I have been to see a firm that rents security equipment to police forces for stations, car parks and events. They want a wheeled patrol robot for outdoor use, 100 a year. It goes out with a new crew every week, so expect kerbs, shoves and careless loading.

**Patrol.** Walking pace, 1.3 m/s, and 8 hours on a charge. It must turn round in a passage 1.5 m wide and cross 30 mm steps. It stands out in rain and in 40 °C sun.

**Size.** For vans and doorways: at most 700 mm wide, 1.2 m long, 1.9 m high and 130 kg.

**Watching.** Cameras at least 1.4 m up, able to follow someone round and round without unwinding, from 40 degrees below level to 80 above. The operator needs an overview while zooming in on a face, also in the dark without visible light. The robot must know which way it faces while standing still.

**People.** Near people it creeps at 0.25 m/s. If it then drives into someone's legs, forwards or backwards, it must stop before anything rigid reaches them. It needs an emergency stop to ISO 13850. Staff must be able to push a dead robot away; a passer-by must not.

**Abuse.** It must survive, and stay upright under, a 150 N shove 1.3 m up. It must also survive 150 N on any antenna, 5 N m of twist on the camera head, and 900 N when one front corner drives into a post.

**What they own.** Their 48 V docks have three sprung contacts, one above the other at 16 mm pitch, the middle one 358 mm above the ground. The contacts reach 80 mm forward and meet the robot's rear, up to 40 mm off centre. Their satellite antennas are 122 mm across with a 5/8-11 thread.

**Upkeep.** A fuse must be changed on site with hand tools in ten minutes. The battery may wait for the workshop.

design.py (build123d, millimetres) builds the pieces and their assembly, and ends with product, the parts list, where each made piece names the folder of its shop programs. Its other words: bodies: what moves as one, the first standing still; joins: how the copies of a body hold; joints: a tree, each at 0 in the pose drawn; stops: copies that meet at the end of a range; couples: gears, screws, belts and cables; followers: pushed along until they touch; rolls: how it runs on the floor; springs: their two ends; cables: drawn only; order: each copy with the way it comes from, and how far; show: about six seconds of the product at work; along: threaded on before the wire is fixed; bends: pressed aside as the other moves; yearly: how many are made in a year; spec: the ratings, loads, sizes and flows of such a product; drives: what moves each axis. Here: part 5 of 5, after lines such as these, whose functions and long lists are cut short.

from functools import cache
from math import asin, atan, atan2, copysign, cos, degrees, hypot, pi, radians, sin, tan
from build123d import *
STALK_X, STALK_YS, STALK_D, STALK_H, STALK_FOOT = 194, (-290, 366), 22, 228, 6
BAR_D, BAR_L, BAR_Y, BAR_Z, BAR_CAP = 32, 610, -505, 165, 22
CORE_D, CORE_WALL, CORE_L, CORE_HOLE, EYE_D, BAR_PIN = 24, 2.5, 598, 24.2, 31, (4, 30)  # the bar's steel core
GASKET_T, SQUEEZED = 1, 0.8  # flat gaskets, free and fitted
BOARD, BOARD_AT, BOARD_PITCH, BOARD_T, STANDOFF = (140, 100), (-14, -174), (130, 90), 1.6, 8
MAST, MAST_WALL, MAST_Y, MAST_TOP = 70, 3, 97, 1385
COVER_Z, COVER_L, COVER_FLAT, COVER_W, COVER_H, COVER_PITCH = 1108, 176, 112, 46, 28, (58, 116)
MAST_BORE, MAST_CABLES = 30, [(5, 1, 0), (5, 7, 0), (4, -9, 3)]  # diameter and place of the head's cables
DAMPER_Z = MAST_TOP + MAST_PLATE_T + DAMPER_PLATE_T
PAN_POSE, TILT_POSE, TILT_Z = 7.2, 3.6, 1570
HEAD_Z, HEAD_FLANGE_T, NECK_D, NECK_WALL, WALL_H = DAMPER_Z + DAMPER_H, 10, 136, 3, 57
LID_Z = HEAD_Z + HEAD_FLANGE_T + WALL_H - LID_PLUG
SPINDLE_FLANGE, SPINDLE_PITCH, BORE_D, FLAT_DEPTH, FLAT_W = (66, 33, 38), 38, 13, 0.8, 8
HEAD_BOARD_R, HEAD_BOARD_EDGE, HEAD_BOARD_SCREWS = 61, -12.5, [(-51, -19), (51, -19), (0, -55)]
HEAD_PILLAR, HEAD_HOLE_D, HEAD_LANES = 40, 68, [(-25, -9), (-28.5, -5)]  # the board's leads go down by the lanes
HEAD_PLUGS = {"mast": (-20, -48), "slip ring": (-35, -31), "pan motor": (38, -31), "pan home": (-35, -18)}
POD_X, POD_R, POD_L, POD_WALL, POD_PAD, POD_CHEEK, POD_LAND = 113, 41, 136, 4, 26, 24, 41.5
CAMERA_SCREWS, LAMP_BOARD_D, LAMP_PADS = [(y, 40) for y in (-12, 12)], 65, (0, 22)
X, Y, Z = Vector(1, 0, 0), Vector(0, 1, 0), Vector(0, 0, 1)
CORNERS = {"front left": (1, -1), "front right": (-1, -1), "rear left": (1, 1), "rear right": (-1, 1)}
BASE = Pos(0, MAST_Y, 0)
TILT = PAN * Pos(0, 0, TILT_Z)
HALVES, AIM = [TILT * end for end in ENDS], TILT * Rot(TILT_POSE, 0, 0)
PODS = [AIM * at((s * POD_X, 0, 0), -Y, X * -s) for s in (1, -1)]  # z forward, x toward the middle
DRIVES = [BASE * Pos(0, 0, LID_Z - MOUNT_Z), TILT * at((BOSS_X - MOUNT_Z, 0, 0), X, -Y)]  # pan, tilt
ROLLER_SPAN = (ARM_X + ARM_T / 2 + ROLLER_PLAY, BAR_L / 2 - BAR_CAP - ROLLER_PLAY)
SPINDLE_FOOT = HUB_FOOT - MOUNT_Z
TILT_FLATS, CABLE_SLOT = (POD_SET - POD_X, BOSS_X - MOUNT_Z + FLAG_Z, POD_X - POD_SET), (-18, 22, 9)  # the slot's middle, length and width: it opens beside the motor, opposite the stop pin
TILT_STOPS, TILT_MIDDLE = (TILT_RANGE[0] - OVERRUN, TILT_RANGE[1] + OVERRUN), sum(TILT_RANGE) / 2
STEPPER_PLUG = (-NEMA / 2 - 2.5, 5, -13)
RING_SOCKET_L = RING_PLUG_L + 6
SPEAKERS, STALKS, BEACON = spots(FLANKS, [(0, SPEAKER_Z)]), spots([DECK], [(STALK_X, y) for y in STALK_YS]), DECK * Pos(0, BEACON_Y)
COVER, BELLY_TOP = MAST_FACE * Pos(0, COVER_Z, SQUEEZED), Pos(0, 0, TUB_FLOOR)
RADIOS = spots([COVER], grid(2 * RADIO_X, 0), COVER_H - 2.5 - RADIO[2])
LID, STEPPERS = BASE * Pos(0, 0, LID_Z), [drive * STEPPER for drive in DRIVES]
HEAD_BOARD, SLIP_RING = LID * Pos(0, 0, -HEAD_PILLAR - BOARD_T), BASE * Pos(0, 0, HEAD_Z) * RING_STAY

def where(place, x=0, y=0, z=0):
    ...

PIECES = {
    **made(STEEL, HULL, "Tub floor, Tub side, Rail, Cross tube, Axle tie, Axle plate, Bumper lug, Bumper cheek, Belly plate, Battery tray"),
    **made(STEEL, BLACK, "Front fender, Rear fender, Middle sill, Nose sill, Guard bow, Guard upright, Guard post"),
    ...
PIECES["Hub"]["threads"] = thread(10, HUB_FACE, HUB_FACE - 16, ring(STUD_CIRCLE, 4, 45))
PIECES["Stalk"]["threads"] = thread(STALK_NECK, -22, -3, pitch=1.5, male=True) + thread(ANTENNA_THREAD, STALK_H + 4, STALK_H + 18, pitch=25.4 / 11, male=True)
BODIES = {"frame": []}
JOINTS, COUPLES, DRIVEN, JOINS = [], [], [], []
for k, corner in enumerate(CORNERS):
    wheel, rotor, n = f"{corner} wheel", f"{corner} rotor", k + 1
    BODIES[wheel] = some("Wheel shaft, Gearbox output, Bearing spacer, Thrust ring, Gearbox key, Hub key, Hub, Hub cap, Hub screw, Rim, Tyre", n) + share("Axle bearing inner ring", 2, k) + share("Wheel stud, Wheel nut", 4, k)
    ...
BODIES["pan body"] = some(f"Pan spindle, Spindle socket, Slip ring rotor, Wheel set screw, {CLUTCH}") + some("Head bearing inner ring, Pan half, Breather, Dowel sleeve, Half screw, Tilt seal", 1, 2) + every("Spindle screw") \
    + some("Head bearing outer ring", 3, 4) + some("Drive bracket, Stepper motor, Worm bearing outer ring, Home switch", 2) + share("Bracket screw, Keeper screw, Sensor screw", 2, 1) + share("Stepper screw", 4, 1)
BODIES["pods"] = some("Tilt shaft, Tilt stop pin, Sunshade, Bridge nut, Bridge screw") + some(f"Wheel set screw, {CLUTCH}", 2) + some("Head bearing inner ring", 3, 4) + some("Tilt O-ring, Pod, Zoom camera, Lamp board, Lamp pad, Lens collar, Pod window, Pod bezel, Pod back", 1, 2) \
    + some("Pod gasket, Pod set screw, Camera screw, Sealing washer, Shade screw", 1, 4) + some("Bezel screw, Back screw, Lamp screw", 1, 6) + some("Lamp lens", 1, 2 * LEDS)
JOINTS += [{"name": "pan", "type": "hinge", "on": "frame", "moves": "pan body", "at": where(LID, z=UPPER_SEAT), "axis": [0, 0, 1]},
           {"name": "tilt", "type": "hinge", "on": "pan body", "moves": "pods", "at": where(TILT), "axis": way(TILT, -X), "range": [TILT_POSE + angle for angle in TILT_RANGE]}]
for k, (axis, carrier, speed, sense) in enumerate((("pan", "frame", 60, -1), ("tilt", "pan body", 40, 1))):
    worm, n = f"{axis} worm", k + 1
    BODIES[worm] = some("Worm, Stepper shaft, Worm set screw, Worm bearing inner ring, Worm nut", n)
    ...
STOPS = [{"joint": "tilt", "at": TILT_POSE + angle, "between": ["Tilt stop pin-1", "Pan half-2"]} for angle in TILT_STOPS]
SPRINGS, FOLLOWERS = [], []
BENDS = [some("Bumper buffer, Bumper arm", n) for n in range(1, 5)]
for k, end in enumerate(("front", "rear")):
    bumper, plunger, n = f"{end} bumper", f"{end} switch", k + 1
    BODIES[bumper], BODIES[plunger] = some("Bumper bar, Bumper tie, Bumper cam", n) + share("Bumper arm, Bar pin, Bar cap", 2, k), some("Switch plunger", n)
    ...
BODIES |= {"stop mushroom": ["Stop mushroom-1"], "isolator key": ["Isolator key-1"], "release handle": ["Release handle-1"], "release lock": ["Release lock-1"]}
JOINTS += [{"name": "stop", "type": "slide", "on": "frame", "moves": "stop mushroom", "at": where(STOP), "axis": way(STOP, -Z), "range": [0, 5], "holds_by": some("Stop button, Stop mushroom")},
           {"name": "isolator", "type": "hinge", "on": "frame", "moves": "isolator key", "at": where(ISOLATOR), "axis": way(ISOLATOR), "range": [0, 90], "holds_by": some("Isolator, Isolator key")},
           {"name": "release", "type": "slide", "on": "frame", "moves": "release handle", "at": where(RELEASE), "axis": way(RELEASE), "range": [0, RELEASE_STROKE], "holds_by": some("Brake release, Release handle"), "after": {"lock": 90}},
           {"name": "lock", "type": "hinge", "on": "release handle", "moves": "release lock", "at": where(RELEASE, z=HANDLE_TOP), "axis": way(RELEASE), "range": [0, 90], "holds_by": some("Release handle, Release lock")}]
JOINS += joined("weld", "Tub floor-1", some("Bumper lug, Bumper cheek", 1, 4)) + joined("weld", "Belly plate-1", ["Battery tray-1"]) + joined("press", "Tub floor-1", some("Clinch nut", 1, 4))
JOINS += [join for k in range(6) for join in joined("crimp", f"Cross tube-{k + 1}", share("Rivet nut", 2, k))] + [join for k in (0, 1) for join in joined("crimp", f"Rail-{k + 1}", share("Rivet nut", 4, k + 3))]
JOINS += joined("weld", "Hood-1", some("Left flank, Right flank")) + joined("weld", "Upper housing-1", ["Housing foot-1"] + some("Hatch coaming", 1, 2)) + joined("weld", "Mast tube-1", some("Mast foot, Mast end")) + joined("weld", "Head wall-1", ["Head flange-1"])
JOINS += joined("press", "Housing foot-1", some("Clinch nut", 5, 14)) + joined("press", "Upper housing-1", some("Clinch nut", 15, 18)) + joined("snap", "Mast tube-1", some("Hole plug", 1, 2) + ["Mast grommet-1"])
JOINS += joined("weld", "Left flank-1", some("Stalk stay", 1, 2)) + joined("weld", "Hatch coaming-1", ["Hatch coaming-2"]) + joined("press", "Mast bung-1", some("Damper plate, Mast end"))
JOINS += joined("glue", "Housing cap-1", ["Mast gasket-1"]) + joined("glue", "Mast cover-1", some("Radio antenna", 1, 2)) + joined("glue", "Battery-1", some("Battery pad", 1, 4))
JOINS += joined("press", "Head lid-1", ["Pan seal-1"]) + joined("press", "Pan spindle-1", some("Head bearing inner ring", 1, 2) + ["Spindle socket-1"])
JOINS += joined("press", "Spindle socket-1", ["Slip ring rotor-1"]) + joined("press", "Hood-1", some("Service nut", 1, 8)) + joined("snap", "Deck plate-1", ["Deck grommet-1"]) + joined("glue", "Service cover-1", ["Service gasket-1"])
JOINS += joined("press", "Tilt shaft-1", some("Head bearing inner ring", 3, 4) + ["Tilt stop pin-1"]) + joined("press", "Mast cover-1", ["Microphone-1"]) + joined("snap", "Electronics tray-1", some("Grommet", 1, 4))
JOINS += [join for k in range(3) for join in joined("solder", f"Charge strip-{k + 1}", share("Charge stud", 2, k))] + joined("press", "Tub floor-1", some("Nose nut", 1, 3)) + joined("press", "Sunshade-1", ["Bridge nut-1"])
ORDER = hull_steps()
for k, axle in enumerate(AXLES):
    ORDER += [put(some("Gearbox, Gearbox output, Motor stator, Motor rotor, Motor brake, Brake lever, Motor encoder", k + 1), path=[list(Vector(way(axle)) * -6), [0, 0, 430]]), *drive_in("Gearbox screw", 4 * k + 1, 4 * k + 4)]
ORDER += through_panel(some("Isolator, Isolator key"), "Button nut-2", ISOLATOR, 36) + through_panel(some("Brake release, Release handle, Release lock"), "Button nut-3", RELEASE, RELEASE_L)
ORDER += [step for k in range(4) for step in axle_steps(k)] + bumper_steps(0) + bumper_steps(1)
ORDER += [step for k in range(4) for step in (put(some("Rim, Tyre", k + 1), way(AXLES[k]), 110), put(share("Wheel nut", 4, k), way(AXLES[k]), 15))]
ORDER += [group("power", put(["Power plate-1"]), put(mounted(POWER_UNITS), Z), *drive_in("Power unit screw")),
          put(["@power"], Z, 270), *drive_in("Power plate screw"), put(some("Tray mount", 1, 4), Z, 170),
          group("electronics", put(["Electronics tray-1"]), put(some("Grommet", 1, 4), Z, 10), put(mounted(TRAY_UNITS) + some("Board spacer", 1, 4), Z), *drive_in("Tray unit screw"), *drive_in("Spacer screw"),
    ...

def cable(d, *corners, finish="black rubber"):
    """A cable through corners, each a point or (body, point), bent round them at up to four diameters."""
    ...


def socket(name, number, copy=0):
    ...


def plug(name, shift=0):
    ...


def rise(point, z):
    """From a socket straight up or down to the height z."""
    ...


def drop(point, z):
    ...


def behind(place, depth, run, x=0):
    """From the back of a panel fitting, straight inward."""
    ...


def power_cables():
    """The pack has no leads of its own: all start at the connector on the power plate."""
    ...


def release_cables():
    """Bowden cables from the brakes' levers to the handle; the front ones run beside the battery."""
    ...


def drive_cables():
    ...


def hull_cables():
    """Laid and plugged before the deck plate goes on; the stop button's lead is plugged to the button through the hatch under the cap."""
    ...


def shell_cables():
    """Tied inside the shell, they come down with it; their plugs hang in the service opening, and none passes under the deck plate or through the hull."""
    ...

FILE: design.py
def head_cables():
    """The head's three tails are let down the mast, and like the mast's own leads are plugged through the service opening."""
    ring_foot, (microphone, back) = HEAD_Z - 8, behind(COVER * Pos(0, 0, COVER_H - 7.5), 0, 34)
    mast_lane, ring_lane = (where(BASE, *lane)[:2] for lane in HEAD_LANES)
    on_board = lambda name: where(HEAD_BOARD, *HEAD_PLUGS[name], BOARD_T)
    over_board, spindle_top = LID_Z - HEAD_PILLAR + 18, LID_Z + SPINDLE_FLANGE[2] + 4
    cables = [cable(d, *rise(socket("Router", 3 + k), 505), where(BASE, x, y, 560), where(BASE, x, y, ring_foot)) for k, (d, x, y) in enumerate(MAST_CABLES[:2])]
    for k, (radio, s) in enumerate(zip(RADIOS, (-1, 1))):
        up_mast = [(6 * s, MAST_Y - 13, z) for z in (545, COVER_Z)]
        cables.append(cable(2, *rise(socket("Router", 6 + k), 510), *up_mast, where(COVER, 6 * s, 0, 3), *behind(radio, 0, 9)[::-1]))
    d, x, y = MAST_CABLES[2]
    cables += [cable(3, *rise(socket("Amplifier", 4), 530), (0, back[1], 530), (0, *back[1:]), microphone),
               cable(d, *rise(plug("head"), 546), where(BASE, x, y, 546), where(BASE, x, y, DAMPER_Z + 9), (*mast_lane, HEAD_Z - 12), (*mast_lane, over_board + 5), *drop(on_board("mast"), over_board + 5)),
               cable(3.5, *rise((-4, MAST_Y - 4, ring_foot), ring_foot - 14), (*ring_lane, ring_foot - 14), (*ring_lane, over_board), *drop(on_board("slip ring"), over_board))]
    motor, switch = Vector(STEPPER_PLUG), Vector(0, 29, 11.5)
    start, turn_off = where(STEPPERS[0], *motor), where(STEPPERS[0], *(motor + Y * 9.5))
    cables += [cable(2.4, start, turn_off, (turn_off[0], MAST_Y + HEAD_BOARD_EDGE - 2, turn_off[2] + 2), *drop(on_board("pan motor"), over_board))]
    start, turn_off = where(DRIVES[0], *switch), where(DRIVES[0], *(switch + Y * 13))
    cables += [cable(2, start, turn_off, (-42, *turn_off[1:]), *drop(on_board("pan home"), turn_off[2]))]
    panning = lambda *points: [("pan body", where(TILT, *p)) for p in points]
    tilting = lambda place, *points: [("pods", where(place, *p)) for p in points]
    socket_top = LID_Z + SPINDLE_FOOT + RING_SOCKET_L - TILT_Z
    up = lambda x, y, z: panning((x, y, socket_top), (x, y, z))
    start, turn_off = (tuple((TILT.inverse() * STEPPERS[1] * Pos(p)).position) for p in (motor, motor + Y * 24))
    cables += [cable(2.4, *up(0, -4, -42), *panning((turn_off[0], -20, -34), (*turn_off[:2], -24), turn_off, start))]
    start = tuple((TILT.inverse() * DRIVES[1] * Pos(switch)).position)
    cables += [cable(2, *up(3.5, 0, -40), *panning((start[0], 0, -40), start))]
    for pod, s in zip(PODS, (1, -1)):
        x = CABLE_SLOT[0] - 2 * s
        for d, y, end in ((3, -2, [(0, 0, 0), (0, 0, 16)]), (2, 2, [(12, 2, 0), (12, LAMP_PADS[1], 0), (*LAMP_PADS, 40), (*LAMP_PADS, POD_L / 2 + SQUEEZED)])):
            cables.append(cable(d, *up(-1 - 2 * s, y + 1, spindle_top - TILT_Z + 11), *panning((-14, 34, -42), (-45, 40, -34), (-45, 14, -32)), *tilting(AIM * Rot(TILT_MIDDLE, 0, 0), (x, y, -32), (x, y, s)), *tilting(pod, *end)))
    return cables


# Rails and leads:
# 48 V, 60 A: battery > blind-mate connector > 50 A fuse > isolator > contactor > both motor drivers, 2 x 15 A peak each, on 6 mm2; back by the return bar. The charge strips (plus, pilot, minus) go by lugs, 4 mm2, the charge socket and the connector to the pack's fused charge port, and are dead off the dock.
# 48 V, 5 A a way: isolator > second fuse block > each converter, and the control board, which measures the pack and precharges the drivers through a relay and the resistor. The connector's thin lead carries only the pack's thermistor.
# On patrol it draws about 160 W (electronics 88, wheels 40, brakes and contactor 32), so nine tenths of the pack's 1920 Wh last 8 hours with 56 W to spare.
# 24 V, 5 A: converter 1, fed ahead of the contactor > control board, 3.6 A in all. Each branch has a fast fuse there: controller, front sensors, rear sensors, markers and fan 0.5 A each, beacon 0.75, headlamps 1.5 (0.9 A),
# stop button 3, and behind the button the stop loop 2 (1.3 A), the contactor's coil 0.5, and the head 1.5 (1 A, up the mast). A short clears its own fuse, while a capacitor holds the controller up.
# 12 V, 10 A: converter 2 > first fuse block > computer, router, receiver, amplifier. The router feeds the four cameras over their Ethernet leads. The boards make their own 5 V and 3.3 V.
# Wheel motors, brakes and encoders: three cables from each motor (3 x 1.5 mm2; 2 x 0.5; 12 x 0.14) to its channel of the front or rear driver; CAN and the brakes' 24 V come from the control board.
# Stop loop: 24 V > stop button > brake release > front and rear bumper switch > stop relay > contactor coil, precharge relay and all brakes. Opening it cuts the wheel drives and closes the brakes.
# The coils of brakes and contactor are switched on their DC side and clamped at 30 V, with no freewheel diode, so the brakes close in about 20 ms. The brake release opens only to its key.
# The button's second contact drops the stop relay, and either contact cuts the head's supply, so pan and tilt stop too. The controller reads both contacts, each bumper and the loop's end, and holds the contactor off if they disagree.
# To back off, each bumper has a timed relay that bridges only its own switch, and only while that switch is pressed; the other bumper and the stop button stay live.
# A bumper trips after 4 mm. Its face stands 26 ahead of the guard, so 22 mm are left before a wall or a person, and 48 before what passes under the guard.
# The ultrasonic sensors slow the robot to 0.25 m/s within a metre of an obstacle; with 20 ms and 0.45 g it stops from that in 12 mm.
# Ultrasonic and drop sensors: RS485 of the control board, a socket each. Fan, headlamps, markers, beacon: its switched outputs. Satellite antennas: coax through the stalks. Radio antennas: coax down the mast to the router. Speakers and microphone: amplifier.
# Pan motor and pan home switch: head board. Tilt motor, tilt home switch and lamp rings: head board > slip ring > spindle socket; the pods' leads go on through the slot of the tilt shaft, with a loop of slack.
CABLES = power_cables() + release_cables() + drive_cables() + hull_cables() + shell_cables() + head_cables()

product = {
    "name": "Wheeled police patrol robot",
    "yearly": 100,
    "pieces": PIECES,
    "bodies": BODIES,
    "joins": JOINS,
    "joints": JOINTS,
    "stops": STOPS,
    "couples": COUPLES,
    "followers": FOLLOWERS,
    "bends": BENDS,
    "springs": SPRINGS,
    "drives": DRIVEN,
    "rolls": {"along": [0, -1, 0], "wheels": [[f"{corner} wheel", f"Tyre-{k + 1}"] for k, corner in enumerate(CORNERS)]},  # it also turns, by running its sides at different speeds
    "cables": CABLES,
    "order": ORDER,
    "show": [{"move": {"roll": 700, "pan": -50}, "seconds": 1.6}, {"move": {"pan": 70, "tilt": -30}, "seconds": 1.4}, {"light": True, "move": {"pan": 180, "tilt": 50}, "seconds": 1.5},
             {"move": {"roll": 0, "pan": 0, "tilt": 0}, "seconds": 1.8}],
    "spec": {"size": [BAR_L, 2 * -BAR_Y + BAR_D, 1632], "grams": 100000, "volts": 48, "run_hours": 8,
             "loads": [{"joint": "front left wheel", "newton_metres": 57}, {"joint": "pan", "newton_metres": 5}, {"on": "Mast tube-1", "newtons": 150, "way": [0, 1, 0], "at": [0, MAST_Y - MAST / 2, MAST_TOP - 50]},
                       {"on": "Stalk-1", "newtons": 150, "way": [-1, 0, 0], "at": where(STALKS[0], STALK_D / 2, 0, STALK_H)}, {"on": "Bumper bar-1", "newtons": 300, "way": [0, 1, 0], "at": [0, BAR_Y - CORE_D / 2, BAR_Z]},
                       {"on": "Bumper bar-1", "newtons": 900, "way": [0, 1, 0], "at": [ROLLER_SPAN[1], BAR_Y - CORE_D / 2, BAR_Z]}]},
}
